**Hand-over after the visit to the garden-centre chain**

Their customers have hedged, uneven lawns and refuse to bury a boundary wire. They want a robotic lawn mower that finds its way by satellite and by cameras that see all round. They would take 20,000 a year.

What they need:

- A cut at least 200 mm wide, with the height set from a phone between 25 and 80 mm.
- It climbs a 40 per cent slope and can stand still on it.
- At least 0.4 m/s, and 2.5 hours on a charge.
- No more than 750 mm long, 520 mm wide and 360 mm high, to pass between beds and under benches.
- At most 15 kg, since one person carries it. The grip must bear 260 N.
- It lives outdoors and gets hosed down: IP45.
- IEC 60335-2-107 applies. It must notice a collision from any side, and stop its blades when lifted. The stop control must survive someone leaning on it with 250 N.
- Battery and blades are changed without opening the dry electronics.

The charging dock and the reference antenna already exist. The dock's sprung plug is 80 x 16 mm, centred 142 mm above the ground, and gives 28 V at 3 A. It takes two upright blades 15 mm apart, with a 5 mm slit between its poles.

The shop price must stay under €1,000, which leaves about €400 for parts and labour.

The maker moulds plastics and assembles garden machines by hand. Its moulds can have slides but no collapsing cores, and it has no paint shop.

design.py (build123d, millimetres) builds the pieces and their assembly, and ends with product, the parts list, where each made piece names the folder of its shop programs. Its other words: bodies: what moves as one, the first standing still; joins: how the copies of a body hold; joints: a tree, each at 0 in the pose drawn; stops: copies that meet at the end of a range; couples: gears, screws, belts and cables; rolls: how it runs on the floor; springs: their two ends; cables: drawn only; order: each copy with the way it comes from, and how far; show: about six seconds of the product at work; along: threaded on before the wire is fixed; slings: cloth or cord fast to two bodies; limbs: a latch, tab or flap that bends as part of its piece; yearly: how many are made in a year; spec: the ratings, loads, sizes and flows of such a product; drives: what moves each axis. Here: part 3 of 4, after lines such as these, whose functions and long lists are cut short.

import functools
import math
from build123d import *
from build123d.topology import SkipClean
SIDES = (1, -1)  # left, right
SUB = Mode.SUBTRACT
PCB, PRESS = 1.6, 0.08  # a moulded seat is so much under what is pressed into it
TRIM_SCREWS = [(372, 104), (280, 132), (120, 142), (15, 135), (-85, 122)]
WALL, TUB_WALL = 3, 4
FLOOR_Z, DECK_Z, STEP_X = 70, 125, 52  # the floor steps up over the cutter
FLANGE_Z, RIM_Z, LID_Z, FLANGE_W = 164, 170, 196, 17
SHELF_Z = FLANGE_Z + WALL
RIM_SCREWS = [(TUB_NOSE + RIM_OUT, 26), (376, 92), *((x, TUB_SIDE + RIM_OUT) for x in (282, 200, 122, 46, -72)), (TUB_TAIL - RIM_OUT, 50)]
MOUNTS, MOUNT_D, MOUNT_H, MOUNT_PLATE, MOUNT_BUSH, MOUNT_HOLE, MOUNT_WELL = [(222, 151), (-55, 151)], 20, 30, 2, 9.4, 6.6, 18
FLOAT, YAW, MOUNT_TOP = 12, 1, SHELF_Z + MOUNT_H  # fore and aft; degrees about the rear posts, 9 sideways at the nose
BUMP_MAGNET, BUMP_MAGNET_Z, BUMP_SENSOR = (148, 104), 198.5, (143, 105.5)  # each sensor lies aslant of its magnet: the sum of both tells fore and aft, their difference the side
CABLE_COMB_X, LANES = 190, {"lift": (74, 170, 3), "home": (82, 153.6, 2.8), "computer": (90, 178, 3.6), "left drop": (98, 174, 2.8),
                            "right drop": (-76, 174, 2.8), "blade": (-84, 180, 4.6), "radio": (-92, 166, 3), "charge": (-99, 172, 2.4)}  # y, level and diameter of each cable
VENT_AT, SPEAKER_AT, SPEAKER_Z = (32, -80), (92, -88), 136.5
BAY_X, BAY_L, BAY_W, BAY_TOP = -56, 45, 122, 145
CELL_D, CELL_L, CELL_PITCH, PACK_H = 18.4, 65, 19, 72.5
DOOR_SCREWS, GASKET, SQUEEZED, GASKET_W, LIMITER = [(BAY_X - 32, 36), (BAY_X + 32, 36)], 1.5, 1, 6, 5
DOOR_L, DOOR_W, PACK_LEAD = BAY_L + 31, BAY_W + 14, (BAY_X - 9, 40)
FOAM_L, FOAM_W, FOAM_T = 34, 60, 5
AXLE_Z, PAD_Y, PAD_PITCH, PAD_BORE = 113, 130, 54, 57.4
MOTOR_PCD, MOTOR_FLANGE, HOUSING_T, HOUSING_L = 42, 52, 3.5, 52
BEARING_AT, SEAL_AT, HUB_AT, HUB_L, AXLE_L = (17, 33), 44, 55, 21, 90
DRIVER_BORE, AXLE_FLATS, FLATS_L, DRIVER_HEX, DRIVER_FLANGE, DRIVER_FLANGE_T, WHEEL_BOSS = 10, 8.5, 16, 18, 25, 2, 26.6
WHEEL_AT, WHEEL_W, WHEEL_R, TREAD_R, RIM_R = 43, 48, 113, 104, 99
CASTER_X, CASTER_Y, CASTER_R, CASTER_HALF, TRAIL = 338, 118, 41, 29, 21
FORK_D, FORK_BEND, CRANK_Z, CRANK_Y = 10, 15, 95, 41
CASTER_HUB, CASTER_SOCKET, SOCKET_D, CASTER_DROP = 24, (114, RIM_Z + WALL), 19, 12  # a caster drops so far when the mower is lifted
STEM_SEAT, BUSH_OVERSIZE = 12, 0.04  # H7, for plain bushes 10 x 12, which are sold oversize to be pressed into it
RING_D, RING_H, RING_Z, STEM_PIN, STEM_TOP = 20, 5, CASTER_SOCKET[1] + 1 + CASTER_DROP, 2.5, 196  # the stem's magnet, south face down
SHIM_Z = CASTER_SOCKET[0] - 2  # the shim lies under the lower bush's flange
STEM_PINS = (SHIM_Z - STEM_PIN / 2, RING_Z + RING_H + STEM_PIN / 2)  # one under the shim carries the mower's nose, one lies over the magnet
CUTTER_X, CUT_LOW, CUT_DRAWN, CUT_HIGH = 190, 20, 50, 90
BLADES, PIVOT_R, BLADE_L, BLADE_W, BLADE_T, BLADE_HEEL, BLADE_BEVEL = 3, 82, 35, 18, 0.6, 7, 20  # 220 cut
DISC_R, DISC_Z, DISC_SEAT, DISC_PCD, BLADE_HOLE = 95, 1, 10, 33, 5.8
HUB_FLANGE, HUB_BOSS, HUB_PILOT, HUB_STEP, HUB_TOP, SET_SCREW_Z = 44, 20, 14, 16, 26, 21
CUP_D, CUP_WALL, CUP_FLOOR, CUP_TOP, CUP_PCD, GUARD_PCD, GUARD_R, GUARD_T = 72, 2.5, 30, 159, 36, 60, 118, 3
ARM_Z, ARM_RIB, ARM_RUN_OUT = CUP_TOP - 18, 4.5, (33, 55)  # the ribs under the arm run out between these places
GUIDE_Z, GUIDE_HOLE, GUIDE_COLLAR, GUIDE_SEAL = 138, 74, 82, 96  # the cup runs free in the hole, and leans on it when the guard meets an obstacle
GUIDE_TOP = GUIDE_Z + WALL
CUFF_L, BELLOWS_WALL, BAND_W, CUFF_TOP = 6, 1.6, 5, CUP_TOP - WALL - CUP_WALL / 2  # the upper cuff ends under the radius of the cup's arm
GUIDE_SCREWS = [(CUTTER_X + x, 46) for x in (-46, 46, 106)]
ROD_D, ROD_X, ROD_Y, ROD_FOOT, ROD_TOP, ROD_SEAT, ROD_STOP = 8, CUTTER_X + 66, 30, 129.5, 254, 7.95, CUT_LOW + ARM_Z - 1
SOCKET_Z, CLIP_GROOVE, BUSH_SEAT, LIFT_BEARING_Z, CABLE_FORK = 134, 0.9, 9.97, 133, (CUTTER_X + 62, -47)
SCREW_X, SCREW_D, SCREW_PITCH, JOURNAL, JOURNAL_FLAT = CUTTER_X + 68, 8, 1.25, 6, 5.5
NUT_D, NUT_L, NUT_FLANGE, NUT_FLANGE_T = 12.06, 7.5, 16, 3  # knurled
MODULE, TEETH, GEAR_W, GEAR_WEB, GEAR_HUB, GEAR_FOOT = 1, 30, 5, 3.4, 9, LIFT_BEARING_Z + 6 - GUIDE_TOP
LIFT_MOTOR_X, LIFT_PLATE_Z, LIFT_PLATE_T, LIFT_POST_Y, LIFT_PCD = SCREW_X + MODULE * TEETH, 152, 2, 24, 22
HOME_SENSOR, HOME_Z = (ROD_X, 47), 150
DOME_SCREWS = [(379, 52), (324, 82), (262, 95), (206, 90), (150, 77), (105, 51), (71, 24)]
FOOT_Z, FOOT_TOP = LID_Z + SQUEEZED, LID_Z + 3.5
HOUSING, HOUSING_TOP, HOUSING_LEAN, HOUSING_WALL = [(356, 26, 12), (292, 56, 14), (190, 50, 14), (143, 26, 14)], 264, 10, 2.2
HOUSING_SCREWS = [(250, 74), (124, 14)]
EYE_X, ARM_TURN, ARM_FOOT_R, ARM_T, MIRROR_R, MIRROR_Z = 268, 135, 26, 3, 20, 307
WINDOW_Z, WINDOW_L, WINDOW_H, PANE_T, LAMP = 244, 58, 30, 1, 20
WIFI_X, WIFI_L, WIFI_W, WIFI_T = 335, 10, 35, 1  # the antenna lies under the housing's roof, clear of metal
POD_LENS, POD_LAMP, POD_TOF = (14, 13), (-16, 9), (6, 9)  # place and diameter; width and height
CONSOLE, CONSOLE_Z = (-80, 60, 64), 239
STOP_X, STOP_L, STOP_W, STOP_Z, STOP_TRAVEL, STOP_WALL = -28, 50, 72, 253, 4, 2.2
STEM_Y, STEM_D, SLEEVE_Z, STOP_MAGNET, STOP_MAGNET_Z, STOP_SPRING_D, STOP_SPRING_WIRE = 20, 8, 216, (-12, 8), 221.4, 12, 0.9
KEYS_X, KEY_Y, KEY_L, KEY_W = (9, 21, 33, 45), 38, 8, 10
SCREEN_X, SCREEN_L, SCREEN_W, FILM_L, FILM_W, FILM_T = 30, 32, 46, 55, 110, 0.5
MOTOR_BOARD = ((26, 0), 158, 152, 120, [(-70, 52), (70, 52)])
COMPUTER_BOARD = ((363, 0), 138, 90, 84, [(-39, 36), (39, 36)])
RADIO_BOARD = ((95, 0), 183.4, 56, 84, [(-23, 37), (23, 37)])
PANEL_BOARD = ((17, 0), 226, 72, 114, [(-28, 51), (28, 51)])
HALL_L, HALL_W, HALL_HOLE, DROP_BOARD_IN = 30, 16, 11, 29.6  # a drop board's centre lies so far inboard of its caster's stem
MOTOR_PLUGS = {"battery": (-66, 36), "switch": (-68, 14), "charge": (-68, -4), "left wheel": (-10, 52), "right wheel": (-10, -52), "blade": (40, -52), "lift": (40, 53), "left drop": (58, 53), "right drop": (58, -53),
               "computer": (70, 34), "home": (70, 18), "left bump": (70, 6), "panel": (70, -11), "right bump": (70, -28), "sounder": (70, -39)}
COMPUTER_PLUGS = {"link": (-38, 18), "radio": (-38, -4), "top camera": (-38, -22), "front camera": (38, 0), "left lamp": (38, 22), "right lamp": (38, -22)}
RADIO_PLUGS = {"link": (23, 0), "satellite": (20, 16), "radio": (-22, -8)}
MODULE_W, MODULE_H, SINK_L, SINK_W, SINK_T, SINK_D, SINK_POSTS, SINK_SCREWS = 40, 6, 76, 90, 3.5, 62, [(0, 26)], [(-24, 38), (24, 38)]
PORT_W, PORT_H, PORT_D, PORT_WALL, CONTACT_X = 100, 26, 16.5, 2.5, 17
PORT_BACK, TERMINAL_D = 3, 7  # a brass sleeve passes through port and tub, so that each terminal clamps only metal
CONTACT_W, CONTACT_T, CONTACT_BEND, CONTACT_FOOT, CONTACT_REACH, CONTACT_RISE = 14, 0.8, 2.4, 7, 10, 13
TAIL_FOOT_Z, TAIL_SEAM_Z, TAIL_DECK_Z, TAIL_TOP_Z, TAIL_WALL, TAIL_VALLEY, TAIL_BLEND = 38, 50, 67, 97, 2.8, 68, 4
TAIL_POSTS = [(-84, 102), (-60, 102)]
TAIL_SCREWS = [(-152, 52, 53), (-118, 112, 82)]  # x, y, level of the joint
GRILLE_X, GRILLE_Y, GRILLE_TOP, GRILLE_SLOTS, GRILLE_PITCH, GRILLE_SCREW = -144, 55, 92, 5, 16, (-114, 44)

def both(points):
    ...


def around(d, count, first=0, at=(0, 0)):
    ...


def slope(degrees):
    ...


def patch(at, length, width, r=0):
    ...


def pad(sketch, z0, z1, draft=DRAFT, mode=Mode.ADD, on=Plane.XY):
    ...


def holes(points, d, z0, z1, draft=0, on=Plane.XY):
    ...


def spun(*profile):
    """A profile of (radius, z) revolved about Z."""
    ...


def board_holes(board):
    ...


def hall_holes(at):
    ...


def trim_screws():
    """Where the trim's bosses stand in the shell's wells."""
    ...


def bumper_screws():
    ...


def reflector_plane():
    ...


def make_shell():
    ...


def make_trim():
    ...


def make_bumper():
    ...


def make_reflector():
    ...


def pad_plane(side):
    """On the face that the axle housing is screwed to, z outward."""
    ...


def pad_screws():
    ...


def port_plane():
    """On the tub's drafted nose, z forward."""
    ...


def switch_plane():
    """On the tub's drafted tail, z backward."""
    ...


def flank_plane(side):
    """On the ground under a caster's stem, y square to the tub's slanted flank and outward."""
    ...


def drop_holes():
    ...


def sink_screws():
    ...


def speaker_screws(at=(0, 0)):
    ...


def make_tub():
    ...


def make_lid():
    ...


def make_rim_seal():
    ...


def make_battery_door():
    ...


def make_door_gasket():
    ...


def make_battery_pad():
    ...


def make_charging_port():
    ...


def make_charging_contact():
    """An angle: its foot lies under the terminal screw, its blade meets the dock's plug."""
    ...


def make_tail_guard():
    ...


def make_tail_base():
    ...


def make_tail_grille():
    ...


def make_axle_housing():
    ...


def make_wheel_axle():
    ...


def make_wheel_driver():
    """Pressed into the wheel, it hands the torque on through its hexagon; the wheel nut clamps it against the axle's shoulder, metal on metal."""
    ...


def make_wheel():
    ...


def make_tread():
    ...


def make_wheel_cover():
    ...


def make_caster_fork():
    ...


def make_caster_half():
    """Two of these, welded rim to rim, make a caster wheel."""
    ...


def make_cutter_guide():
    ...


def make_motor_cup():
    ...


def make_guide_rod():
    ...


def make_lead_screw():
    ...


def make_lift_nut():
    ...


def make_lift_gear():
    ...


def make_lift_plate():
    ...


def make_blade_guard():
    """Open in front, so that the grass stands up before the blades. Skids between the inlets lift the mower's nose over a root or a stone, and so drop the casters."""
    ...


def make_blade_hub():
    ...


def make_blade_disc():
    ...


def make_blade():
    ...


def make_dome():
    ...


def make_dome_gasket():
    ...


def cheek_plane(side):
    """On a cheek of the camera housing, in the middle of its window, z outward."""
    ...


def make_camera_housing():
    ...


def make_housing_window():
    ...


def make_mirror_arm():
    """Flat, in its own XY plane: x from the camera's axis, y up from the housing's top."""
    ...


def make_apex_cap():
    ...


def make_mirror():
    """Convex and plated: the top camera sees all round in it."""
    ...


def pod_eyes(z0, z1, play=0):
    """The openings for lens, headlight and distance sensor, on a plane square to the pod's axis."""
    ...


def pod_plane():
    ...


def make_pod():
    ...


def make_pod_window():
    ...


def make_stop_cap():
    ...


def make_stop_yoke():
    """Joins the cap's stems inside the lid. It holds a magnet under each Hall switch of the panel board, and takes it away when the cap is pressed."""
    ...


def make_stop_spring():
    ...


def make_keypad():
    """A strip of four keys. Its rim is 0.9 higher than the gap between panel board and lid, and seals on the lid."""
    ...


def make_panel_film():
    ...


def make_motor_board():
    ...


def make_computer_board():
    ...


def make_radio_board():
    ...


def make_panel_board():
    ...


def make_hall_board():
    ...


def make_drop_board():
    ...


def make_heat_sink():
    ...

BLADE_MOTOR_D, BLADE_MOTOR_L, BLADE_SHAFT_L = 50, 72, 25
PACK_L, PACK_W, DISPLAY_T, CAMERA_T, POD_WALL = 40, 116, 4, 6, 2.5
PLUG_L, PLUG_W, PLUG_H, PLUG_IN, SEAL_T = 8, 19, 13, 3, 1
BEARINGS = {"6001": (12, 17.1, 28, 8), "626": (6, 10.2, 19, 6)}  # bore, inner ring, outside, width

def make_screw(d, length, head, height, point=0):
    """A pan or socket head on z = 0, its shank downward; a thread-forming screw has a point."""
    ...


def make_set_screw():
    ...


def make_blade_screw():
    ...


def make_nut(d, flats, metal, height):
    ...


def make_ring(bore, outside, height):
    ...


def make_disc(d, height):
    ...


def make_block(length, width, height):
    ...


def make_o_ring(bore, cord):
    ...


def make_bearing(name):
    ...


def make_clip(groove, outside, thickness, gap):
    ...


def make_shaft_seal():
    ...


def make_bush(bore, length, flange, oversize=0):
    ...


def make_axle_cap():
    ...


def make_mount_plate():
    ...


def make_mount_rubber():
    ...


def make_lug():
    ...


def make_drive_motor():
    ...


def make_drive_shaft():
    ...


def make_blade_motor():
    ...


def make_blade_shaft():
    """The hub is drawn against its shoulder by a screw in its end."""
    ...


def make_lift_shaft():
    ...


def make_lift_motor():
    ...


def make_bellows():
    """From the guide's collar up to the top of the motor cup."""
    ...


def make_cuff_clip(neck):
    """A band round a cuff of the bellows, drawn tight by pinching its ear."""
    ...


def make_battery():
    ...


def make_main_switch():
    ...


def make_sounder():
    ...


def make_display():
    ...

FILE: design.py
def make_top_camera():
    with BuildPart() as camera:
        pad(patch((0, 0), 28, 28, 2), -CAMERA_T, 0, 0)
        add(spun((0, 0), (6, 0), (6, 12), (4.5, 13), (3.5, 13), (2, 13.6), (0, 13.8)))  # M12 x 0.5 lens
    return camera.part


def make_front_camera():
    with BuildPart() as camera:
        pad(patch((0, 0), 46, 20, 3), -POD_WALL - 10, -POD_WALL, 0)
        add(pod_eyes(-POD_WALL, 1))
        with Locations((POD_LENS[0], 0, 1)):
            add(spun((0, -0.2), (3, -0.9), (5, 0), (0, 0)), mode=SUB)  # the lens's hood
    return camera.part


def make_lamp():
    with BuildPart() as lamp:
        pad(patch((0, 0), LAMP + 12, LAMP + 2, 2), -5, 0, 0)
        pad(patch((0, 0), LAMP, LAMP), 0, 2, 0)
        holes([(0, 0)], LAMP - 6, 1, 2, 45)
    return lamp.part


if __name__ == "__main__":
    UNDER = Rot(180, 0, 0)  # head down
    axles, cutter = [pad_plane(side).location for side in SIDES], Pos(CUTTER_X, 0, CUT_DRAWN)
    casters = [Pos(x, y) for x, y in both([(CASTER_X, CASTER_Y)])]
    rollers = [at * Pos(-TRAIL, 0, CASTER_R) * Rot(-90, 0, 0) for at in casters]
    rods, mounts, stems = both([(ROD_X, ROD_Y)]), both(MOUNTS), both([(STOP_X, STEM_Y)])
    terminals = [port_plane().location * Pos(side * CONTACT_X, 0) * Rot(0, 0, 90 - side * 90) for side in SIDES]
    pivots = [cutter * Rot(0, 0, k * 360 / BLADES) * Pos(PIVOT_R, 0) for k in range(BLADES)]
    motor_seats = [at * Pos(*p, HOUSING_T) for at in axles for p in around(MOTOR_PCD, 4, 45)]
    lift_motor = Pos(LIFT_MOTOR_X, 0, LIFT_PLATE_Z + LIFT_PLATE_T)
    lift_gear = Rot(0, 0, 180 / TEETH)
    lugs = [port_plane().location * Pos(side * CONTACT_X, 0, -TUB_WALL - 1) * UNDER * Rot(0, 0, -90) for side in SIDES]
    switch, computer = switch_plane().location, Pos(*COMPUTER_BOARD[0])

    screw4, screw3 = make_screw(3.9, 13, 7.4, 3.24, 3.1), make_screw(2.9, 9.5, 5.5, 2.41, 2.3)
    motor_screw, mount_screw, washer4, washer6, magnet = make_screw(4, 10, 7, 4), make_screw(6, 10, 10.5, 3.3), make_ring(4.3, 12, 1), make_ring(6.4, 12, 1.6), make_disc(6, 3)
    axle_bearing, lift_bearing = (make_bearing(name) for name in BEARINGS)
    housing, axle, wheel, tread, cover, drive_motor, drive_shaft = make_axle_housing(), make_wheel_axle(), make_wheel(), make_tread(), make_wheel_cover(), make_drive_motor(), make_drive_shaft()
    fork, half, driver, stop_spring, contact = make_caster_fork(), make_caster_half(), make_wheel_driver(), make_stop_spring(), make_charging_contact()
    stem_bush, push_on, mount_plate, mount_rubber, drop_board = make_bush(FORK_D, 10, 18, BUSH_OVERSIZE), make_ring(FORK_D - 0.08, 18.4, 1.2), make_mount_plate(), make_mount_rubber(), make_drop_board()
    rod, bush, gear, blade, blade_screw, hall = make_guide_rod(), make_bush(ROD_D, 7.5, 15), make_lift_gear(), make_blade(), make_blade_screw(), make_hall_board()
    arm, window, lamp, keypad = make_mirror_arm(), make_housing_window(), make_lamp(), make_keypad()

    assembly = Compound(children=[
        Pos() * make_tub(),  # Tub-1
        Pos(0, 0, (SHELF_Z + RIM_Z) / 2) * make_rim_seal(),  # Rim seal-1
        Pos() * make_lid(),  # Lid-1
        *[Pos(*at, RIM_Z + WALL) * screw4 for at in both(RIM_SCREWS)],  # Rim screw
        port_plane().location * make_charging_port(),  # Charging port-1
        *[at * Pos(0, 0, PORT_BACK) * contact for at in terminals],  # Charging contact
        *[at * Pos(0, 0, -TUB_WALL) * make_ring(4.3, TERMINAL_D, TUB_WALL + PORT_BACK) for at in terminals],  # Terminal sleeve
        *[at * Pos(0, 0, 0.6) * make_o_ring(TERMINAL_D, 1.5) for at in terminals],  # Terminal O-ring
        *[at * Pos(0, 0, PORT_BACK + CONTACT_T) * make_screw(4, 16, 8, 3.1) for at in terminals],  # Terminal screw
        *[at * Pos(0, 0, -1) * washer4 for at in lugs],  # Terminal washer
        *[at * make_lug() for at in lugs],  # Terminal lug
        *[at * Pos(0, 0, 0.8) * make_nut(4, 7, 3.2, 5) for at in lugs],  # Terminal nut
        switch * make_main_switch(),  # Main switch-1
        switch * Pos(0, 0, -0.5) * make_disc(14.5, 2.8),  # Main switch button-1
        switch * Pos(0, 0, -TUB_WALL) * UNDER * make_nut(19, 22, 3, 3),  # Main switch nut-1
        Pos(*VENT_AT, FLOOR_Z + TUB_WALL) * make_disc(14, 0.4),  # Vent-1
        Pos(*SPEAKER_AT, SPEAKER_Z - 0.6) * make_o_ring(36, 1.5),  # Sounder O-ring-1
        Pos(*SPEAKER_AT, SPEAKER_Z) * make_sounder(),  # Sounder-1
        *[Pos(*at, SPEAKER_Z + 1) * screw3 for at in speaker_screws(SPEAKER_AT)],  # Sounder screw

        *[at * housing for at in axles],  # Axle housing
        *[at * Pos(0, 0, -1) * make_o_ring(58, 2.5) for at in axles],  # Housing O-ring
        *[at * Pos(*p, HOUSING_T) * screw4 for at in axles for p in pad_screws()],  # Housing screw
        *[at * Pos(0, 0, 0.6) * make_o_ring(48, 1.5) for at in axles],  # Drive motor O-ring
        *[at * drive_motor for at in axles],  # Drive motor
        *[at * drive_shaft for at in axles],  # Drive motor shaft
        *[at * make_ring(5.6, 7, SEAL_T) for at in motor_seats],  # Screw seal ring
        *[at * Pos(0, 0, -0.15) * make_ring(4.1, 5.6, SEAL_T + 0.3) for at in motor_seats],  # Screw seal lip
        *[at * Pos(0, 0, SEAL_T) * motor_screw for at in motor_seats],  # Drive motor screw
        *[at * Pos(0, 0, z) * axle_bearing[0] for at in axles for z in BEARING_AT],  # Axle bearing inner ring
        *[at * Pos(0, 0, z) * axle_bearing[1] for at in axles for z in BEARING_AT],  # Axle bearing outer ring
        *[at * axle for at in axles],  # Wheel axle
        *[at * Pos(0, 0, BEARING_AT[1] + 8.1) * make_clip(11.5, 15.4, 1, 3.3) for at in axles],  # Axle circlip
        *[at * Pos(0, 0, SEAL_AT + 7) * UNDER * make_shaft_seal() for at in axles],  # Axle seal
        *[at * Pos(0, 0, WHEEL_AT) * wheel for at in axles],  # Wheel
        *[at * Pos(0, 0, WHEEL_AT) * tread for at in axles],  # Tread
        *[at * Pos(0, 0, HUB_AT) * driver for at in axles],  # Wheel driver
        *[at * Pos(0, 0, HUB_AT + HUB_L) * make_ring(8.4, 24, 2) for at in axles],  # Wheel washer
        *[at * Pos(0, 0, HUB_AT + HUB_L + 2) * make_nut(8, 13, 6.8, 9.2) for at in axles],  # Wheel nut
        *[at * Pos(0, 0, WHEEL_AT + WHEEL_W) * cover for at in axles],  # Wheel cover

        *[at * place * stem_bush for at in casters for place in (Pos(0, 0, CASTER_SOCKET[0]) * UNDER, Pos(0, 0, CASTER_SOCKET[1]))],  # Stem bush
        *[at * fork for at in casters],  # Caster fork
        *[at * Pos(0, 0, SHIM_Z) * make_ring(FORK_D + 0.1, 16, 1) for at in casters],  # Stem shim
        *[at * Pos(0, 0, RING_Z) * make_ring(FORK_D + 0.1, RING_D, RING_H) for at in casters],  # Stem magnet
        *[at * Pos(0, -8, z) * Rot(-90, 0, 0) * make_ring(1.5, STEM_PIN, 16) for at in casters for z in STEM_PINS],  # Stem pin
        *[at * Rot(0, turn, 0) * half for at in rollers for turn in (0, 180)],  # Caster half
        *[at * Pos(0, 0, -CASTER_HUB - 1.5) * push_on for at in rollers],  # Caster washer
        *[at * Pos(0, 0, CASTER_HUB + 0.3) * make_axle_cap() for at in rollers],  # Caster cap

        Pos() * make_cutter_guide(),  # Cutter guide-1
        Pos(CUTTER_X, 0, GUIDE_Z - 1) * make_o_ring(GUIDE_SEAL, 2.5),  # Guide O-ring-1
        *[Pos(*at, GUIDE_TOP) * screw4 for at in both(GUIDE_SCREWS)],  # Guide screw
        *[Pos(*at) * rod for at in rods],  # Guide rod
        *[Pos(*at, z) * make_clip(6, 12, 0.7, 5.3) for z in (CUT_HIGH + CUP_TOP + 1, SOCKET_Z - 0.8) for at in rods],  # Rod clip
        Pos(SCREW_X, 0, LIFT_BEARING_Z) * lift_bearing[0],  # Lift bearing inner ring-1
        Pos(SCREW_X, 0, LIFT_BEARING_Z) * lift_bearing[1],  # Lift bearing outer ring-1
        Pos(SCREW_X, 0) * make_lead_screw(),  # Lead screw-1
        Pos(SCREW_X, 0, LIFT_BEARING_Z - 0.8) * Rot(0, 0, 90) * make_clip(4, 9, 0.7, 3.3),  # Lead screw clip-1
        Pos(SCREW_X, 0, GUIDE_TOP) * gear,  # Lift gear-1
        Pos(LIFT_MOTOR_X, 0, GUIDE_TOP + 0.3) * lift_gear * gear,  # Lift gear-2
        Pos(LIFT_MOTOR_X, 0, LIFT_PLATE_Z) * make_lift_plate(),  # Lift plate-1
        lift_motor * make_lift_motor(),  # Lift motor-1
        lift_motor * lift_gear * make_lift_shaft(),  # Lift motor shaft-1
        *[Pos(*at, LIFT_PLATE_Z) * UNDER * make_screw(3, 6, 5.6, 2.4) for at in around(LIFT_PCD, 2, 90, (LIFT_MOTOR_X, 0))],  # Lift motor screw
        *[Pos(*at, LIFT_PLATE_Z + LIFT_PLATE_T) * screw3 for at in both([(LIFT_MOTOR_X, LIFT_POST_Y)])],  # Lift plate screw
        Pos(CUTTER_X, 0) * make_bellows(),  # Bellows-1
        Pos(CUTTER_X, 0, GUIDE_TOP + CUFF_L / 2) * make_cuff_clip(GUIDE_COLLAR),  # Lower cuff clip-1
        cutter * Pos(0, 0, CUFF_TOP - BAND_W / 2) * make_cuff_clip(CUP_D - 0.2),  # Upper cuff clip-1
        cutter * make_motor_cup(),  # Motor cup-1
        *[place * bush for at in rods for place in (Pos(*at, CUT_DRAWN + ARM_Z) * UNDER, Pos(*at, CUT_DRAWN + CUP_TOP))],  # Rod bush
        Pos(SCREW_X, 0, CUT_DRAWN + ARM_Z + 1) * make_lift_nut(),  # Lift nut-1
        Pos(ROD_X, HOME_SENSOR[1] - 2, CUT_DRAWN + ARM_Z + 1) * magnet,  # Home magnet-1
        cutter * Pos(0, 0, CUP_FLOOR + WALL - 0.6) * make_o_ring(44, 1.5),  # Blade motor O-ring-1
        cutter * Pos(0, 0, CUP_FLOOR + WALL) * make_blade_motor(),  # Blade motor-1
        cutter * Pos(0, 0, CUP_FLOOR + WALL) * make_blade_shaft(),  # Blade motor shaft-1
        *[cutter * Pos(*at, CUP_FLOOR) * UNDER * motor_screw for at in around(CUP_PCD, 4, 45)],  # Blade motor screw
        cutter * make_blade_guard(),  # Blade guard-1
        *[cutter * Pos(*at, CUP_FLOOR - GUARD_T) * UNDER * screw3 for at in around(GUARD_PCD, 4)],  # Guard screw
        cutter * make_blade_hub(),  # Blade hub-1
        cutter * Pos(9.5, 0, SET_SCREW_Z) * Rot(0, 90, 0) * make_set_screw(),  # Hub set screw-1
        cutter * Pos(0, 0, DISC_SEAT - WALL) * UNDER * make_ring(4.3, 12, 1.6),  # Hub washer-1
        cutter * Pos(0, 0, DISC_SEAT - WALL - 1.6) * UNDER * motor_screw,  # Hub screw-1
        cutter * make_blade_disc(),  # Blade disc-1
        *[cutter * Pos(*at, DISC_SEAT - WALL) * UNDER * make_screw(4, 8, 7.6, 2.2) for at in around(DISC_PCD, 3, 60)],  # Disc screw
        *[at * Pos(0, 0, DISC_Z) * UNDER * make_ring(4, 5, -6) for at in pivots],  # Blade insert
        *[at * blade for at in pivots],  # Blade
        *[at * UNDER * blade_screw for at in pivots],  # Blade screw

        Pos(*MOTOR_BOARD[0], MOTOR_BOARD[1]) * make_motor_board(),  # Motor board-1
        *[Pos(*at, MOTOR_BOARD[1] + PCB) * screw3 for at in board_holes(MOTOR_BOARD)],  # Motor board screw
        Pos(*COMPUTER_BOARD[0], COMPUTER_BOARD[1]) * make_computer_board(),  # Computer board-1
        *[Pos(*at, COMPUTER_BOARD[1] + PCB) * screw3 for at in board_holes(COMPUTER_BOARD)],  # Computer board screw
        computer * Pos(0, 0, COMPUTER_BOARD[1] - MODULE_H) * make_block(MODULE_W, MODULE_W, MODULE_H),  # Vision module-1
        computer * make_heat_sink(),  # Heat sink-1
        computer * Pos(0, 0, DECK_Z + 1) * make_o_ring(SINK_D, 2.5),  # Sink O-ring-1
        *[Pos(*at, DECK_Z - SINK_T) * UNDER * screw4 for at in sink_screws()],  # Sink screw
        *[computer * Pos(*at, COMPUTER_BOARD[1] + PCB) * make_screw(3, 6, 5.6, 2.4) for at in both(SINK_POSTS)],  # Module screw
        Pos(*RADIO_BOARD[0], RADIO_BOARD[1]) * make_radio_board(),  # Radio board-1
        *[Pos(*at, RADIO_BOARD[1]) * UNDER * screw3 for at in board_holes(RADIO_BOARD)],  # Radio board screw
        Pos(*PANEL_BOARD[0], PANEL_BOARD[1]) * make_panel_board(),  # Panel board-1
        *[Pos(*at, PANEL_BOARD[1]) * UNDER * screw3 for at in board_holes(PANEL_BOARD)],  # Panel board screw
        *[place * hall for place in (*(Pos(x, y, RADIO_BOARD[1]) * Rot(0, 0, 180 * (y > 0)) for x, y in both([BUMP_SENSOR])), Pos(*HOME_SENSOR, HOME_Z))],  # Hall board
        *[Pos(*at, RADIO_BOARD[1]) * UNDER * screw3 for p in both([BUMP_SENSOR]) for at in hall_holes(p)],  # Bump sensor screw
        *[Pos(*at, HOME_Z + PCB) * screw3 for at in hall_holes(HOME_SENSOR)],  # Home sensor screw
        *[flank_plane(side).location * Pos(0, -DROP_BOARD_IN, RADIO_BOARD[1] + PCB) * UNDER * drop_board for side in SIDES],  # Drop board
        *[Pos(*at, RADIO_BOARD[1]) * UNDER * screw3 for at in drop_holes()],  # Drop board screw

        Pos(SCREEN_X, 0, CONSOLE_Z - WALL) * make_display(),  # Display-1
        *[Pos(0, side * KEY_Y) * keypad for side in SIDES],  # Keypad
        Pos(0, 0, CONSOLE_Z) * make_panel_film(),  # Panel film-1
        Pos(CONSOLE[0] + 16, 0, CONSOLE_Z - WALL - 1) * make_block(12, 80, 1),  # Radio antenna-1
        Pos() * make_stop_cap(),  # Stop cap-1
        Pos() * make_stop_yoke(),  # Stop yoke-1
        *[Pos(*at, STOP_MAGNET_Z) * magnet for at in both([STOP_MAGNET])],  # Stop magnet
        *[Pos(*at, CONSOLE_Z) * stop_spring for at in stems],  # Stop spring
        *[Pos(*at, CONSOLE_Z - 1.9) * make_o_ring(STEM_D, 1.5) for at in stems],  # Stop O-ring
        *[Pos(*at, CONSOLE_Z - 1) * make_ring(9, 15, 1) for at in stems],  # Stop washer
        *[Pos(*at, SLEEVE_Z - WALL) * UNDER * screw4 for at in stems],  # Stop screw

        Pos() * make_camera_housing(),  # Camera housing-1
        *[Pos(*at, LID_Z + 2.5) * screw3 for at in both(HOUSING_SCREWS)],  # Camera housing screw
        *[cheek_plane(side).location * window for side in SIDES],  # Housing window
        *[cheek_plane(side).location * lamp for side in SIDES],  # Guard lamp
        Pos(EYE_X, 0, HOUSING_TOP - HOUSING_WALL) * make_top_camera(),  # Top camera-1
        Pos(EYE_X, 0, HOUSING_TOP) * make_ring(12, 16, 3),  # Lens ring-1
        Pos(EYE_X - 53, 0, HOUSING_TOP - HOUSING_WALL - 7) * make_block(35, 35, 7),  # Satellite antenna-1
        Pos(WIFI_X, 0, HOUSING_TOP - HOUSING_WALL - WIFI_T) * make_block(WIFI_L, WIFI_W, WIFI_T),  # Wi-Fi antenna-1
        *[Pos(EYE_X, 0, HOUSING_TOP) * Rot(0, 0, side * ARM_TURN) * Rot(90, 0, 0) * Pos(0, 0, -ARM_T / 2) * arm for side in SIDES],  # Mirror arm
        Pos(EYE_X, 0, MIRROR_Z) * make_apex_cap(),  # Apex cap-1
        Pos(EYE_X, 0, MIRROR_Z) * make_mirror(),  # Mirror-1
        Pos(0, 0, LID_Z - (GASKET - SQUEEZED) / 2) * make_dome_gasket(),  # Dome gasket-1
        Pos() * make_dome(),  # Dome-1
        *[Pos(*at, FOOT_TOP) * screw3 for at in both(DOME_SCREWS)],  # Dome screw
        Pos() * make_pod(),  # Pod-1
        pod_plane().location * make_pod_window(),  # Pod window-1
        pod_plane().location * make_front_camera(),  # Front camera-1

        Pos() * make_shell(),  # Shell-1
        Pos() * make_trim(),  # Trim-1
        *[Pos(x, y, z - 2.5) * UNDER * screw3 for x, y, z in trim_screws()],  # Trim screw
        Pos() * make_bumper(),  # Bumper-1
        *[plane.location * UNDER * screw3 for plane in bumper_screws()],  # Bumper screw
        reflector_plane().location * make_reflector(),  # Reflector-1
        *[Pos(*at, BUMP_MAGNET_Z) * make_disc(6, 10) for at in both([BUMP_MAGNET])],  # Bump magnet
        *[Pos(*at, SHELF_Z) * mount_plate for at in mounts],  # Post foot
        *[Pos(*at, SHELF_Z) * mount_rubber for at in mounts],  # Post rubber
        *[Pos(*at, MOUNT_TOP) * UNDER * mount_plate for at in mounts],  # Post head
        *[Pos(*at) * place * washer6 for place in (Pos(0, 0, MOUNT_TOP + WALL), Pos(0, 0, FLANGE_Z) * UNDER) for at in mounts],  # Post washer
        *[Pos(*at) * place * Pos(0, 0, 1.6) * mount_screw for place in (Pos(0, 0, MOUNT_TOP + WALL), Pos(0, 0, FLANGE_Z) * UNDER) for at in mounts],  # Post screw

        Pos(BAY_X, 0, FLOOR_Z - SQUEEZED) * make_battery(),  # Battery-1
        Pos(*PACK_LEAD, FLOOR_Z - SQUEEZED + PACK_H - PLUG_IN) * make_block(PLUG_L, PLUG_W, PLUG_H),  # Battery plug-1
        Pos(BAY_X, 0, BAY_TOP - FOAM_T) * make_battery_pad(),  # Battery pad-1
        Pos(0, 0, FLOOR_Z - (GASKET + SQUEEZED) / 2) * make_door_gasket(),  # Door gasket-1
        Pos(0, 0, FLOOR_Z - SQUEEZED) * make_battery_door(),  # Battery door-1
        *[Pos(*at, FLOOR_Z - SQUEEZED - WALL) * UNDER * screw4 for at in both(DOOR_SCREWS)],  # Door screw
        Pos() * make_tail_base(),  # Tail base-1
        Pos() * make_tail_guard(),  # Tail guard-1
        Pos() * make_tail_grille(),  # Tail grille-1
        *[Pos(x, y, z - 2.5) * UNDER * screw4 for x, y, z in both(TAIL_SCREWS)],  # Tail screw
        *[Pos(*at, FLOOR_Z - 2.5) * UNDER * screw4 for at in both(TAIL_POSTS)],  # Tail base screw
        *[Pos(*at, TAIL_DECK_Z - TAIL_WALL) * UNDER * screw4 for at in both([GRILLE_SCREW])],  # Grille screw
    ])


# ---------------------------------------------------------------- The product

def n(name, *numbers):
    """Names of copies; without numbers, the first."""
    return [f"{name}-{k}" for k in numbers or (1,)]


def each(name, count, group=1):
    """The group-th run of count copies."""
    return n(name, *range((group - 1) * count + 1, group * count + 1))


def made(name, material, finish, **more):
    return {name: {"folder": name.lower().replace(" ", "_"), "material": material, "finish": finish, **more}}


def bought(names, what, **more):
    return {name: {"bought": what, **more} for name in names.split(", ")}


def bearing(name, what, grams):
    return {f"{name} {ring_} ring": {"bought": what, "material": "bearing steel 100Cr6", "finish": "steel", "grams": grams * share} for ring_, share in (("inner", 0.25), ("outer", 0.75))}


def thread(d, pitch, start, end, male=False):
    return {"male": male, "d": d, "pitch": pitch, "from": list(start), "to": list(end)}


def tapped(points, d, pitch, depth):
    return [thread(d, pitch, (*at, 0), (*at, depth)) for at in points]


def put(copies, way=(0, 0, 1), travel=40, **more):
    return {"put": n(copies) if isinstance(copies, str) and copies[0] != "@" else [copies] if isinstance(copies, str) else copies, "from": list(way), "travel": travel, **more}


def group(name, first, *steps):
    return {"group": name, "steps": [{"put": n(first) if isinstance(first, str) else first}, *steps]}


def hinge(name, on, at, axis, **more):
    return {"name": name, "type": "hinge", "on": on, "moves": name, "at": list(at), "axis": list(axis), **more}


def slide(name, at, axis, travel, **more):
    return {"name": name, "type": "slide", "on": "chassis", "moves": name, "at": list(at), "axis": list(axis), "range": list(travel), **more}


def turn_slide(name, at, axis, ranges, **more):
    return {**slide(name, at, axis, ()), "type": "turn-slide", "range": ranges, **more}


X, Y, UP, DOWN, BACK = (1, 0, 0), (0, 1, 0), (0, 0, 1), (0, 0, -1), (-1, 0, 0)
HANDS = [(1, "left", 1), (2, "right", -1)]  # number of the copies, name, side
WHITE, GREY, BLACK = "#f2f2f4 plastic", "#96969c plastic", "#18181a plastic"
DRIVE = "brushless planetary gear motor 42 mm, 24 V, 30 W, 80:1, 42 rpm, 4.5 N m, Hall encoder"
BLADE_DRIVE = "brushless motor 50 mm, 24 V, 80 W, 3000 rpm, 0.25 N m, Hall sensors, sealed stepped shaft with a tapped end"
LIFT_DRIVE = "planetary gear motor 28 mm, 24 V, 5 W, 220 rpm, 0.2 N m, encoder"
SCREW_SEAL = "bonded seal M4, 4.1 x 7 x 1, nitrile"
SWITCH = "sealed latching push switch 19 mm, 24 V 10 A, IP65"
POST = "rubber buffer mount 20 x 30 M6, two tapped holes, chloroprene 45 Shore A"

pieces = {
    **made("Shell", "ASA", WHITE), **made("Trim", "ASA", GREY), **made("Bumper", "ASA", GREY), **made("Reflector", "acrylic", "#c01818 plastic"),
    **made("Tub", "PP-GF30", BLACK), **made("Lid", "ASA", BLACK), **made("Battery door", "PP-GF30", BLACK),
    **made("Door gasket", "foam", "black foam"), **made("Dome gasket", "foam", "black foam"),  # closed-cell EPDM sponge
    **made("Battery pad", "foam", "dark grey foam"),
    **made("Charging port", "PA6-GF30", BLACK), **made("Charging contact", "phosphor bronze", "nickel"),
    **made("Tail guard", "ASA", GREY), **made("Tail base", "ASA", BLACK), **made("Tail grille", "ASA", BLACK),
    **made("Axle housing", "PA6-GF30", BLACK), **made("Wheel", "PP-GF30", BLACK), **made("Tread", "TPE", "black rubber"), **made("Wheel cover", "ASA", BLACK),
    **made("Wheel axle", "stainless steel 303", "stainless steel", threads=[thread(8, 1.25, (0, 0, AXLE_L), (0, 0, HUB_AT + FLATS_L + 2), True)]), **made("Wheel driver", "sintered stainless steel", "stainless steel"),
    **made("Caster fork", "stainless steel 304", "stainless steel"), **made("Caster half", "PA6", BLACK),
    **made("Cutter guide", "PA6-GF30", BLACK), **made("Motor cup", "PA6-GF30", BLACK), **made("Guide rod", "hardened shaft steel", "steel"),
    **made("Lead screw", "stainless steel 304", "stainless steel", threads=[thread(SCREW_D, SCREW_PITCH, (0, 0, ROD_TOP), (0, 0, GUIDE_TOP + GEAR_HUB + 6), True)]),
    **made("Lift nut", "brass C360", "brass", threads=[thread(SCREW_D, SCREW_PITCH, (0, 0, -NUT_FLANGE_T), (0, 0, NUT_L))]),
    **made("Lift gear", "acetal (POM)", "white plastic"), **made("Lift plate", "galvanised steel DX51D", "zinc steel"),
    **made("Blade guard", "PP-GF30", BLACK), **made("Blade hub", "aluminium 6061-T6", "aluminium"), **made("Blade disc", "PA6-GF30", BLACK), **made("Blade", "stainless steel 420", "stainless steel"),
    **made("Dome", "PC", "clear"), **made("Camera housing", "ASA", GREY), **made("Housing window", "PC", "#08080a plastic"),
    **made("Mirror arm", "ABS", "#3a3a3e plastic"), **made("Apex cap", "ABS", BLACK), **made("Mirror", "ABS", "chrome"),
    **made("Pod", "PC", "#2a2a2e plastic"), **made("Pod window", "PC", "#08080a plastic"),
    **made("Stop cap", "ASA", "#e8141c plastic"), **made("Stop yoke", "ASA", BLACK), **made("Stop spring", "stainless steel 304", "stainless steel"), **made("Keypad", "silicone", "#2a2a2c rubber"), **made("Panel film", "PET", "#0c0c0e plastic"),
    **made("Motor board", "FR4", "green"), **made("Computer board", "FR4", "green"), **made("Radio board", "FR4", "green"), **made("Panel board", "FR4", "green"), **made("Hall board", "FR4", "green"),
    **made("Drop board", "FR4", "green"), **made("Heat sink", "aluminium A380", "aluminium", threads=[thread(3, 0.5, (*at, COMPUTER_BOARD[1]), (*at, COMPUTER_BOARD[1] - 5.5)) for at in both(SINK_POSTS)]),

    **bought("Rim screw, Housing screw, Guide screw, Stop screw, Sink screw, Door screw, Tail screw, Tail base screw, Grille screw", "TAPPING 3.9x13"),
    **bought("Trim screw, Bumper screw, Guard screw, Lift plate screw, Dome screw, Camera housing screw, Sounder screw", "TAPPING 2.9x9.5"),
    **bought("Motor board screw, Computer board screw, Radio board screw, Panel board screw, Bump sensor screw, Home sensor screw, Drop board screw", "TAPPING 2.9x9.5"),
    # The screws of the motors, the rubber posts, the hub, the disc and the blades go in with medium threadlocker
    **bought("Drive motor screw, Blade motor screw, Hub screw", "ISO4762 M4x10"), **bought("Post screw", "ISO7380 M6x10"), **bought("Disc screw", "ISO7380 M4x8"), **bought("Hub set screw", "ISO4026 M5x6"),
    **bought("Terminal screw", "ISO7045 M4x16"), **bought("Terminal nut", "ISO10511 M4"), **bought("Lift motor screw, Module screw", "ISO7045 M3x6"),
    **bought("Wheel nut", "ISO7040 M8"), **bought("Post washer", "ISO7089 M6"), **bought("Blade insert", "INSERT M4x6"),
    **bought("Rod clip", "DIN6799 6"), **bought("Lead screw clip", "DIN6799 4"), **bought("Home magnet, Stop magnet", "MAGNET 6x3"), **bought("Bump magnet", "MAGNET 6x10"),
    **bearing("Axle bearing", "sealed ball bearing 6001-2RS, 12 x 28 x 8", 22), **bearing("Lift bearing", "sealed ball bearing 626-2RS, 6 x 19 x 6", 8),
    **bought("Terminal O-ring", "ORING 7x1.5"), **bought("Sink O-ring", "ORING 62x2.5"), **bought("Stop O-ring", "ORING 8x1.5"), **bought("Housing O-ring", "ORING 58x2.5"), **bought("Guide O-ring", "ORING 96x2.5"),
    **bought("Drive motor O-ring", "ORING 48x1.5"), **bought("Blade motor O-ring", "ORING 44x1.5"), **bought("Sounder O-ring", "ORING 36x1.5"),
    **bought("Caster washer", "push-on retaining washer 10 mm, steel", material="spring steel", finish="zinc steel", grams=0.8),
    **bought("Wheel washer", "large or penny washer ISO7093 M8, 24 x 2, zinc steel", material="mild steel", finish="zinc steel", grams=6.23),
    **bought("Hub washer", "thick washer DIN 7349 M4, 12 x 1.6, stainless steel", material="stainless steel 304", finish="stainless steel", grams=1.25),
    **bought("Terminal washer", "large or penny washer ISO7093 M4, 12 x 1, zinc steel", material="mild steel", finish="zinc steel", grams=0.77),
    **bought("Terminal sleeve", "round spacer M4 x 7, bore 4.3, outside 7, nickel-plated brass", material="brass", finish="nickel", grams=1.4),
    **bought("Terminal lug", "crimp ring terminal M4, bare, 1.5-2.5 mm2", material="copper, tinned", finish="tin", grams=0.74),
    **bought("Post foot, Post head", POST, material="zinc steel", finish="zinc steel", grams=5.8, threads=tapped([(0, 0)], 6, 1, 6)),
    **bought("Post rubber", POST, material="rubber CR", finish="black rubber", grams=10, flexible=True),
    **bought("Stem bush", "flanged plain bush 10 x 12 x 10, flange 18, plastic", material="filled pa6 with solid lubricant", finish="dark grey plastic", grams=0.71),
    **bought("Stem shim", "shim ring 10 x 16 x 1, stainless steel, DIN 988", material="stainless steel 304", finish="stainless steel", grams=0.96),
    **bought("Stem magnet", "ring magnet 20 x 10 x 5, magnetised along, south face marked, neodymium, epoxy coated", material="neodymium magnet", finish="black paint", grams=8.84),
    **bought("Blade screw", "mower blade shoulder screw M4 x 5.5, shoulder 5.5 x 1", material="stainless steel 304", finish="stainless steel", grams=1.8, threads=[thread(4, 0.7, (0, 0, -DISC_Z), (0, 0, -6.5), True)]),
    **bought("Stop washer", "shim ring 9 x 15 x 1, stainless steel, DIN 988", material="stainless steel 304", finish="stainless steel", grams=0.9),
    **bought("Screw seal ring", SCREW_SEAL, material="stainless steel 304", finish="stainless steel", grams=0.11), **bought("Screw seal lip", SCREW_SEAL, material="rubber nbr", finish="black rubber", grams=0.02),
    **bought("Battery plug", "keyed 3-pole battery plug MR60, 30 A", material="PA6", finish="yellow plastic", grams=5),
    **bought("Axle circlip", "circlip DIN 471 for a 12 mm shaft", material="spring steel", finish="blackened spring steel", grams=0.5, flexible=True),
    **bought("Axle seal", "rotary shaft seal 12 x 28 x 7, type AS, nbr", material="rubber", finish="black rubber", grams=7),

    **bought("Stem pin", "slotted spring pin ISO 8752 2.5 x 16, heavy duty, martensitic stainless steel, 4.38 kN", material="stainless steel 420", finish="stainless steel", grams=0.37, flexible=True),
    **bought("Caster cap", "push-on axle cap 10 mm, domed, steel", material="spring steel", finish="zinc steel", grams=2.3),
    **bought("Rod bush", "flanged plain bush 8 x 10 x 7.5, flange 15, plastic", material="filled pa6 with solid lubricant", finish="dark grey plastic", grams=0.45),
    **bought("Rim seal", "hollow silicone sealing cord 4 x 2.4 mm, joined to a ring", material="silicone", finish="grey rubber", grams=14),
    **bought("Bellows", "round rubber bellows, cuffs 82 and 72, 33 to 105 long, EPDM", material="rubber EPDM", finish="black rubber", grams=60),
    **bought("Lower cuff clip, Upper cuff clip", "stepless one-ear hose clip, band 5 x 0.6, stainless steel", material="stainless steel 304", finish="stainless steel", grams=6),
    **bought("Vent", "weldable ePTFE vent membrane 14 mm on a PP backing", material="PP", finish="white plastic", grams=0.1),
    **bought("Drive motor", DRIVE, material="steel and aluminium", finish="dark grey steel", grams=790, threads=tapped(around(MOTOR_PCD, 4, 45), 4, 0.7, -8)),
    **bought("Drive motor shaft", DRIVE, material="alloy steel 42CrMo4", finish="steel", grams=12),
    **bought("Blade motor", BLADE_DRIVE, material="steel and aluminium", finish="black steel", grams=640, threads=tapped(around(CUP_PCD, 4, 45), 4, 0.7, 8.5)),
    **bought("Blade motor shaft", BLADE_DRIVE, material="stainless steel 420", finish="steel", grams=13, threads=[thread(4, 0.7, (0, 0, -BLADE_SHAFT_L), (0, 0, 10 - BLADE_SHAFT_L))]),
    **bought("Lift motor", LIFT_DRIVE, material="steel and zinc", finish="steel", grams=165, threads=tapped(around(LIFT_PCD, 2, 90), 3, 0.5, 5)),
    **bought("Lift motor shaft", LIFT_DRIVE, material="steel C45", finish="steel", grams=5),
    **bought("Battery", "lithium-ion battery pack 21.6 V 6.4 Ah, 6S2P 18650, with protection board and thermistor", material="cells in a PVC sleeve", finish="#2a58b0 plastic", grams=780),
    **bought("Main switch", SWITCH, material="stainless steel 304", finish="stainless steel", grams=21.6, threads=[thread(19, 1, (0, 0, 0), (0, 0, -16), True)]),
    **bought("Main switch button", SWITCH, material="stainless steel 304", finish="stainless steel", grams=3.6),
    **bought("Main switch nut", SWITCH, material="nickel brass", finish="nickel", grams=4.2, threads=[thread(19, 1, (0, 0, 0), (0, 0, 3))]),
    **bought("Sounder", "waterproof loudspeaker 40 mm with two ears, 8 ohm, 1 W", material="zinc steel", finish="zinc steel", grams=11),
    **bought("Display", "LCD module 128 x 64 with cover glass, SPI, 3.3 V 0.2 W", material="glass", finish="#10161c plastic", grams=18),
    **bought("Vision module", "Linux vision computer module 40 x 40 with Wi-Fi, Bluetooth, U.FL antenna socket and thermal pad, 5 V 6 W", material="FR4", finish="black plastic", grams=22),
    **bought("Top camera", "camera module 28 x 28, M12 lens, 5 V 1 W", material="aluminium and glass", finish="black plastic", grams=14, threads=[thread(12, 0.5, (0, 0, 0), (0, 0, 12), True)]),
    **bought("Lens ring", "lens lock ring M12 x 0.5", material="aluminium", finish="black anodised aluminium", grams=0.7, threads=[thread(12, 0.5, (0, 0, 0), (0, 0, 3))]),
    **bought("Front camera", "camera module with time-of-flight sensor and LED headlight, 5 V 2 W", material="aluminium and glass", finish="#55585e plastic", grams=20),
    **bought("Guard lamp", "LED lamp module 20 x 20, 5 V 0.5 W", material="PC", finish="#55585e plastic", grams=5),
    **bought("Satellite antenna", "active GNSS patch antenna 35 x 35, L1 and L2, 3.3 V", material="ceramic", finish="#d8cfb8 plastic", grams=32),
    **bought("Radio antenna", "self-adhesive strip antenna 868 to 927 MHz", material="FR4", finish="black plastic", grams=2),
    **bought("Wi-Fi antenna", "self-adhesive strip antenna 2.4 GHz", material="FR4", finish="black plastic", grams=1),
}

bodies = {"chassis": n("Tub")}
joints, joins, stops, order, drives, springs = [], [], [], [{"put": n("Tub")}], [], []

# Charging port, main switch, vent and sounder
order += [group("port", "Charging port", put(each("Terminal sleeve", 2), BACK, 10), put(each("Terminal O-ring", 2), BACK, 10), put(each("Charging contact", 2), X, 30), put(each("Terminal screw", 2), X, 40)), put("@port", X, 30),
          *(put(each(name, 2), BACK, 14) for name in ("Terminal washer", "Terminal lug", "Terminal nut")),
          put(n("Main switch") + n("Main switch button"), switch_plane().z_dir, 50), put("Main switch nut", -switch_plane().z_dir, 36), put(n("Vent") + n("Sounder O-ring"), UP, 110), put("Sounder"), put(each("Sounder screw", 2))]
joins += [["Vent-1", "Tub-1", "weld"], *([f"Terminal screw-{k}", f"Terminal sleeve-{k}", "glue"] for k in (1, 2))]  # potted with thread sealant
bodies["main switch"] = n("Main switch button")  # the switch comes with a seal under its bezel
joints += [slide("main switch", switch_plane().offset(2).origin, -switch_plane().z_dir, (0, 2.5), holds_by=["Main switch button-1", "Main switch-1"])]

for k, hand, side in HANDS:
    out, inward, (a, b) = (0, side, 0), (0, -side, 0), (2 * k - 1, 2 * k)
    # Caster: the mower's weight holds it up against the lower bush. Lifted, it drops until its magnet lands on the upper bush, and the field at the drop board turns round.
    bodies[f"{hand} caster"] = [*(f"{name}-{k}" for name in ("Caster fork", "Stem shim", "Stem magnet", "Caster washer", "Caster cap")), *n("Stem pin", a, b)]
    bodies[f"{hand} roller"] = n("Caster half", a, b)
    joints += [turn_slide(f"{hand} caster", (CASTER_X, side * CASTER_Y, CASTER_SOCKET[0]), DOWN, {"slide": [0, CASTER_DROP]}, lifted=True), hinge(f"{hand} roller", f"{hand} caster", (CASTER_X - TRAIL, side * CASTER_Y, CASTER_R), Y)]
    stops += [{"joint": f"{hand} caster.slide", "at": 0, "between": [f"Stem shim-{k}", f"Stem bush-{a}"]}, {"joint": f"{hand} caster.slide", "at": CASTER_DROP, "between": [f"Stem magnet-{k}", f"Stem bush-{b}"]}]
    joins += [*([copy, "Tub-1", "press"] for copy in n("Stem bush", a, b)), *([copy, f"Caster fork-{k}", "press"] for copy in n("Stem pin", a, b) + n("Caster washer", k) + n("Caster cap", k)),
              [f"Stem magnet-{k}", f"Caster fork-{k}", "glue"], [*n("Caster half", a, b), "weld"]]
    order += [put(n("Stem bush", a), DOWN), put(n("Stem bush", b)), group(f"{hand} roller", n("Caster half", a), put(n("Caster half", b), (0, -1, 0))),
              group(f"{hand} caster", n("Caster fork", k), put(n("Stem pin", a), Y, 20), put(n("Stem shim", k), UP, 90), put(n("Caster washer", k), Y, 60), put(f"@{hand} roller", Y, 70), put(n("Caster cap", k), Y, 15)),
              put(f"@{hand} caster", DOWN, 90), put(n("Stem magnet", k)), put(n("Stem pin", b), Y, 20)]
    # Drive
    bodies[f"{hand} wheel"] = [*(f"{name}-{k}" for name in ("Wheel", "Tread", "Wheel cover", "Wheel driver", "Wheel axle", "Wheel washer", "Wheel nut", "Axle circlip", "Drive motor shaft")), *n("Axle bearing inner ring", a, b)]
    joints += [hinge(f"{hand} wheel", "chassis", (0, side * PAD_Y, AXLE_Z), Y)]
    drives += [{"joint": f"{hand} wheel", "by": [f"Drive motor-{k}", f"Drive motor shaft-{k}"], "rated": 4.5, "peak": 8, "speed": 252, "brake": False}]
    joins += [*([ring_, f"Axle housing-{k}", "press"] for ring_ in n("Axle bearing outer ring", a, b) + n("Axle seal", k)), *([ring_, f"Wheel axle-{k}", "press"] for ring_ in n("Axle bearing inner ring", a, b)),
              [f"Tread-{k}", f"Wheel-{k}", "overmould"], [f"Wheel driver-{k}", f"Wheel-{k}", "press"], [f"Wheel cover-{k}", f"Wheel-{k}", "snap"]]
    # The axle stands on its collar while the first bearing is pressed on, and again for the second, whose sleeve bears on both rings: no press force goes through the balls.
    order += [group(f"{hand} axle", n("Wheel axle", k), put(n("Axle bearing inner ring", a) + n("Axle bearing outer ring", a), out, 80)),
              group(f"{hand} drive", n("Axle housing", k), put(f"@{hand} axle", inward, 100), put(n("Axle bearing inner ring", b) + n("Axle bearing outer ring", b), out, 65),
                    put(n("Axle circlip", k), out, 55), put(n("Axle seal", k), out, 55), put(n("Drive motor O-ring", k), inward, 10),
                    put(n("Drive motor", k) + n("Drive motor shaft", k), inward),
                    put(each("Screw seal ring", 4, k) + each("Screw seal lip", 4, k), out, 30), put(each("Drive motor screw", 4, k), out, 30), put(n("Housing O-ring", k), inward, 120)),
              put(f"@{hand} drive", out, 120), put(each("Housing screw", 4, k), out, 30)]

# Cutter and lift
bodies["lift"] = ["Motor cup-1", "Upper cuff clip-1", "Lift nut-1", "Home magnet-1", "Blade motor O-ring-1", "Blade motor-1", "Blade guard-1", *each("Rod bush", 4), *each("Blade motor screw", 4), *each("Guard screw", 4)]
bodies["lead screw"] = ["Lead screw-1", "Lift gear-1", "Lead screw clip-1", "Lift bearing inner ring-1"]
bodies["lift rotor"] = ["Lift motor shaft-1", "Lift gear-2"]
bodies["disc"] = ["Blade motor shaft-1", "Blade hub-1", "Hub set screw-1", "Hub washer-1", "Hub screw-1", "Blade disc-1", *each("Disc screw", 3), *each("Blade insert", BLADES), *each("Blade screw", BLADES)]
joints += [slide("lift", (SCREW_X, 0, CUT_DRAWN + ARM_Z), UP, (CUT_LOW - CUT_DRAWN, CUT_HIGH - CUT_DRAWN)), hinge("lead screw", "chassis", (SCREW_X, 0, GUIDE_TOP), UP),
           hinge("lift rotor", "chassis", (LIFT_MOTOR_X, 0, GUIDE_TOP), UP), hinge("disc", "lift", (CUTTER_X, 0, CUT_DRAWN), UP)]
for k, at in enumerate(around(2 * PIVOT_R, BLADES, at=(CUTTER_X, 0)), 1):
    bodies[f"blade {k}"] = n("Blade", k)
    joints += [hinge(f"blade {k}", "disc", (*at, CUT_DRAWN), UP)]
stops += [{"joint": "lift", "at": CUT_LOW - CUT_DRAWN, "between": ["Rod bush-1", "Cutter guide-1"]}, {"joint": "lift", "at": CUT_HIGH - CUT_DRAWN, "between": ["Rod bush-2", "Rod clip-1"]}]
drives += [{"joint": "lift", "by": ["Lift motor-1", "Lift motor shaft-1"], "rated": 100, "peak": 250, "speed": 4.6, "brake": False},
           {"joint": "disc", "by": ["Blade motor-1", "Blade motor shaft-1"], "rated": 0.25, "peak": 0.5, "speed": 18000, "brake": False}]
joins += [*([copy, "Cutter guide-1", "press"] for copy in each("Guide rod", 2) + n("Lift bearing outer ring")), *([copy, "Motor cup-1", "press"] for copy in each("Rod bush", 4) + n("Lift nut")),
          *(["Bellows-1", copy, "clamp"] for copy in ("Lower cuff clip-1", "Cutter guide-1", "Upper cuff clip-1", "Motor cup-1")), ["Upper cuff clip-1", "Motor cup-1", "clamp"],  # through the cuff
          ["Home magnet-1", "Motor cup-1", "glue"], ["Lift gear-1", "Lead screw-1", "press"], ["Lift gear-2", "Lift motor shaft-1", "press"]]
joins += [[copy, "Blade disc-1", "press"] for copy in each("Blade insert", BLADES)]  # knurled, and set with heat
order += [group("lift motor", "Lift plate", put(n("Lift motor") + n("Lift motor shaft")), put(each("Lift motor screw", 2), DOWN, 20), put(n("Lift gear", 2), DOWN, 20)),
          group("lead screw", "Lead screw", put("Lift gear", DOWN, 25)),
          group("bellows", "Bellows", put("Lower cuff clip", DOWN, 10), put("Upper cuff clip", UP, 10)),
          group("cup", "Motor cup", put(n("Rod bush", 1, 3) + n("Lift nut") + n("Home magnet"), DOWN, 20), put(n("Rod bush", 2, 4) + n("Blade motor O-ring"), UP, 140),
                put(n("Blade motor") + n("Blade motor shaft"), UP, 160), put(each("Blade motor screw", 4), DOWN, 20)),
          group("cutter", "Cutter guide", put(n("Lift bearing inner ring") + n("Lift bearing outer ring"), DOWN), put("@lead screw"), put("Lead screw clip", BACK, 2), put(each("Guide rod", 2)), put(n("Rod clip", 3, 4), Y, 10), put("@lift motor"),
                put(each("Lift plate screw", 2)), put(n("Hall board", 3)), put(each("Home sensor screw", 2)), put("@bellows"), put("@cup", UP, 200), put(each("Rod clip", 2), Y, 10)),
          put("Guide O-ring", UP, 50), put("@cutter", UP, 130), put(each("Guide screw", 2 * len(GUIDE_SCREWS)))]

# Boards
joins += [["Vision module-1", "Computer board-1", "solder"]]
order += [put("Motor board"), put(each("Motor board screw", 4)),
          group("sink", "Heat sink", put("Sink O-ring", UP, 20)), put("@sink", DOWN), put(each("Sink screw", 4), DOWN),
          group("computer", "Computer board", put("Vision module", DOWN)), put("@computer", UP, 50), put(each("Module screw", 2) + each("Computer board screw", 4))]

# Lid, with console, cameras and dome
bodies["stop"] = ["Stop cap-1", "Stop yoke-1", *each("Stop magnet", 2), *each("Stop screw", 2)]
joints += [slide("stop", (STOP_X, 0, CONSOLE_Z), DOWN, (0, STOP_TRAVEL))]
stops += [{"joint": "stop", "at": 0, "between": ["Stop yoke-1", "Lid-1"]}, {"joint": "stop", "at": STOP_TRAVEL, "between": ["Stop cap-1", "Lid-1"]}]
springs += [{"copy": f"Stop spring-{k}", "from": ["chassis", [STOP_X, side * STEM_Y, CONSOLE_Z]], "to": ["stop", [STOP_X, side * STEM_Y, STOP_Z - STOP_WALL]]} for k, _, side in HANDS]
joins += [*([copy, "Stop yoke-1", "glue"] for copy in each("Stop magnet", 2)), *([copy, "Lid-1", "glue"] for copy in ("Display-1", "Panel film-1", "Radio antenna-1")),
          *([copy, "Camera housing-1", "glue"] for copy in each("Housing window", 2) + each("Mirror arm", 2) + n("Satellite antenna") + n("Wi-Fi antenna")), *([f"Guard lamp-{k}", f"Housing window-{k}", "glue"] for k in (1, 2)),
          *([copy, "Apex cap-1", "glue"] for copy in each("Mirror arm", 2) + n("Mirror")), *([copy, "Pod-1", "glue"] for copy in ("Dome-1", "Pod window-1", "Front camera-1"))]
order += [group("stop", "Stop cap", put(each("Stop spring", 2), DOWN)), group("yoke", "Stop yoke", put(each("Stop magnet", 2))), group("mirror", "Apex cap", put("Mirror", DOWN)),
          *(group(f"{hand} lamp", n("Housing window", k), put(n("Guard lamp", k), -cheek_plane(side).z_dir, 15)) for k, hand, side in HANDS),
          group("camera housing", "Camera housing", put(n("Top camera") + n("Satellite antenna") + n("Wi-Fi antenna"), DOWN, 90), put("Lens ring"), *(put(f"@{hand} lamp", cheek_plane(side).z_dir, 20) for _, hand, side in HANDS),
                put(each("Mirror arm", 2), UP, 15), put("@mirror")),
          group("pod", "Pod", put("Front camera", BACK, 50), put("Pod window", X, 10)), group("dome", "Dome", put("@pod", X, 50)),
          group("lid", "Lid", put(each("Stop O-ring", 2)), put(each("Stop washer", 2)),
                put(n("Display") + each("Keypad", 2) + n("Radio antenna"), DOWN, 80), put("Panel board", DOWN, 70), put(each("Panel board screw", 4), DOWN, 70), put("Panel film"),
                put("@stop"), put("@yoke", DOWN, 70), put(each("Stop screw", 2), DOWN, 70),
                put(n("Radio board") + each("Hall board", 2) + each("Drop board", 2), DOWN), put(each("Radio board screw", 4) + each("Bump sensor screw", 4) + each("Drop board screw", 4), DOWN),
                put("@camera housing"), put(each("Camera housing screw", 4)), put("Dome gasket", UP, 130), put("@dome", UP, 130), put(each("Dome screw", 2 * len(DOME_SCREWS)))),
          put("Rim seal", UP, 100), put("@lid", UP, 100), put(each("Rim screw", 2 * len(RIM_SCREWS)))]

# Floating shell: its four posts give in every direction; a push from ahead or behind slides it, one on a flank swings it about the rear pair
bodies["bumper"] = ["Shell-1", "Trim-1", "Bumper-1", "Reflector-1", *each("Trim screw", 2 * len(TRIM_SCREWS)), *each("Bumper screw", 4), *each("Bump magnet", 2), *each("Post head", 4), *each("Post washer", 4), *each("Post screw", 4)]
joints += [turn_slide("bumper", (MOUNTS[1][0], 0, MOUNT_TOP), X, {"slide": [-FLOAT, FLOAT], "turn": [-YAW, YAW]}, about=list(UP), flexes="Post rubber-3")]
stops += [{"joint": "bumper.slide", "at": side * FLOAT, "between": ["Shell-1", "Tub-1"]} for side in SIDES]  # the flank tabs end its swing
joins += [[copy, "Shell-1", "glue"] for copy in n("Reflector") + each("Bump magnet", 2)]
order += [group("shell", "Shell", put(each("Bump magnet", 2), DOWN, 20), put(each("Post head", 4) + each("Post rubber", 4) + each("Post foot", 4), DOWN), put(each("Post washer", 4), UP, 80), put(each("Post screw", 4), UP, 80),
                put("Trim"), put(each("Trim screw", 2 * len(TRIM_SCREWS)), DOWN), put("Reflector", -reflector_plane().z_dir, 20), put("Bumper", X, 120),
                *(put(n("Bumper screw", k), -plane.z_dir, 20) for k, plane in enumerate(bumper_screws(), 1))),
          put("@shell", UP, 280), put(each("Post washer", 4, 2), DOWN, 20), put(each("Post screw", 4, 2), DOWN, 20)]

# Wheels, battery, tail and blades
for k, hand, side in HANDS:
    out = (0, side, 0)
    order += [group(f"{hand} wheel", n("Wheel", k), put(n("Tread", k), out, 60), put(n("Wheel driver", k), (0, -side, 0))), put(f"@{hand} wheel", out, 70), put(n("Wheel washer", k), out), put(n("Wheel nut", k), out), put(n("Wheel cover", k), out)]
joins += [["Battery pad-1", "Battery-1", "glue"], ["Battery plug-1", "Battery-1", "press"]]  # the plug holds by its spring contacts and is pulled by hand
order += [group("battery", "Battery", put(n("Battery pad") + n("Battery plug"))), put("@battery", DOWN, 90), group("door", "Battery door", put("Door gasket")), put("@door", DOWN), put(each("Door screw", 4), DOWN),
          group("tail", "Tail guard", put("Tail grille"), put(each("Grille screw", 2), DOWN), put("Tail base", DOWN, 50), put(each("Tail screw", 4), DOWN, 60)), put("@tail", DOWN, 70), put(each("Tail base screw", 4), DOWN, 60),
          group("hub", "Blade hub", put("Hub set screw", X, 15)), put("@hub", DOWN), put("Hub washer", DOWN), put("Hub screw", DOWN), put("Blade guard", DOWN, 50), put(each("Guard screw", 4), DOWN),
          group("disc", "Blade disc", put(each("Blade insert", BLADES), DOWN, 15), put(each("Blade", BLADES), DOWN, 15), put(each("Blade screw", BLADES), DOWN, 15)), put("@disc", DOWN), put(each("Disc screw", 3), DOWN)]


def cable(d, *corners, finish="black rubber", moving=0):
    """Along straight runs with a round bend at each corner; the first few corners ride on the lift."""
    points = [Vector(p) for p in corners]
    ways = [(b - a).normalized() for a, b in zip(points, points[1:])]
    through = [(0, points[0], ways[0])]
    for k in range(1, len(points) - 1):
        reach = 3.1 * d * slope(ways[k - 1].get_angle(ways[k]) / 2)
        through += [(k, points[k] - ways[k - 1] * reach, ways[k - 1]), (k, points[k] + ways[k] * reach, ways[k])]
    through.append((len(points), points[-1], ways[-1]))
    return {"d": d, "finish": finish, "through": [["lift" if k < moving else "chassis", [round(v, 1) for v in at], [round(v, 3) for v in way]] for k, at, way in through]}


def plug(board, plugs, name, over):
    """The last two corners of a cable that comes down into an upright socket."""
    x, y = board[0][0] + plugs[name][0], board[0][1] + plugs[name][1]
    return (x, y, over), (x, y, board[1] + PCB + 3)


def motor_plug(name, over=176):
    return plug(MOTOR_BOARD, MOTOR_PLUGS, name, over)


def computer_plug(name, over=176):
    return plug(COMPUTER_BOARD, COMPUTER_PLUGS, name, over)


def lane(name, *places, lift=0):
    """Corners of a cable on its straight run through a comb."""
    y, z, _ = LANES[name]
    return [(x, y, z + lift) for x in places]


def radio_plug(name, z=2):
    return RADIO_BOARD[0][0] + RADIO_PLUGS[name][0], RADIO_PLUGS[name][1], RADIO_BOARD[1] + PCB + z
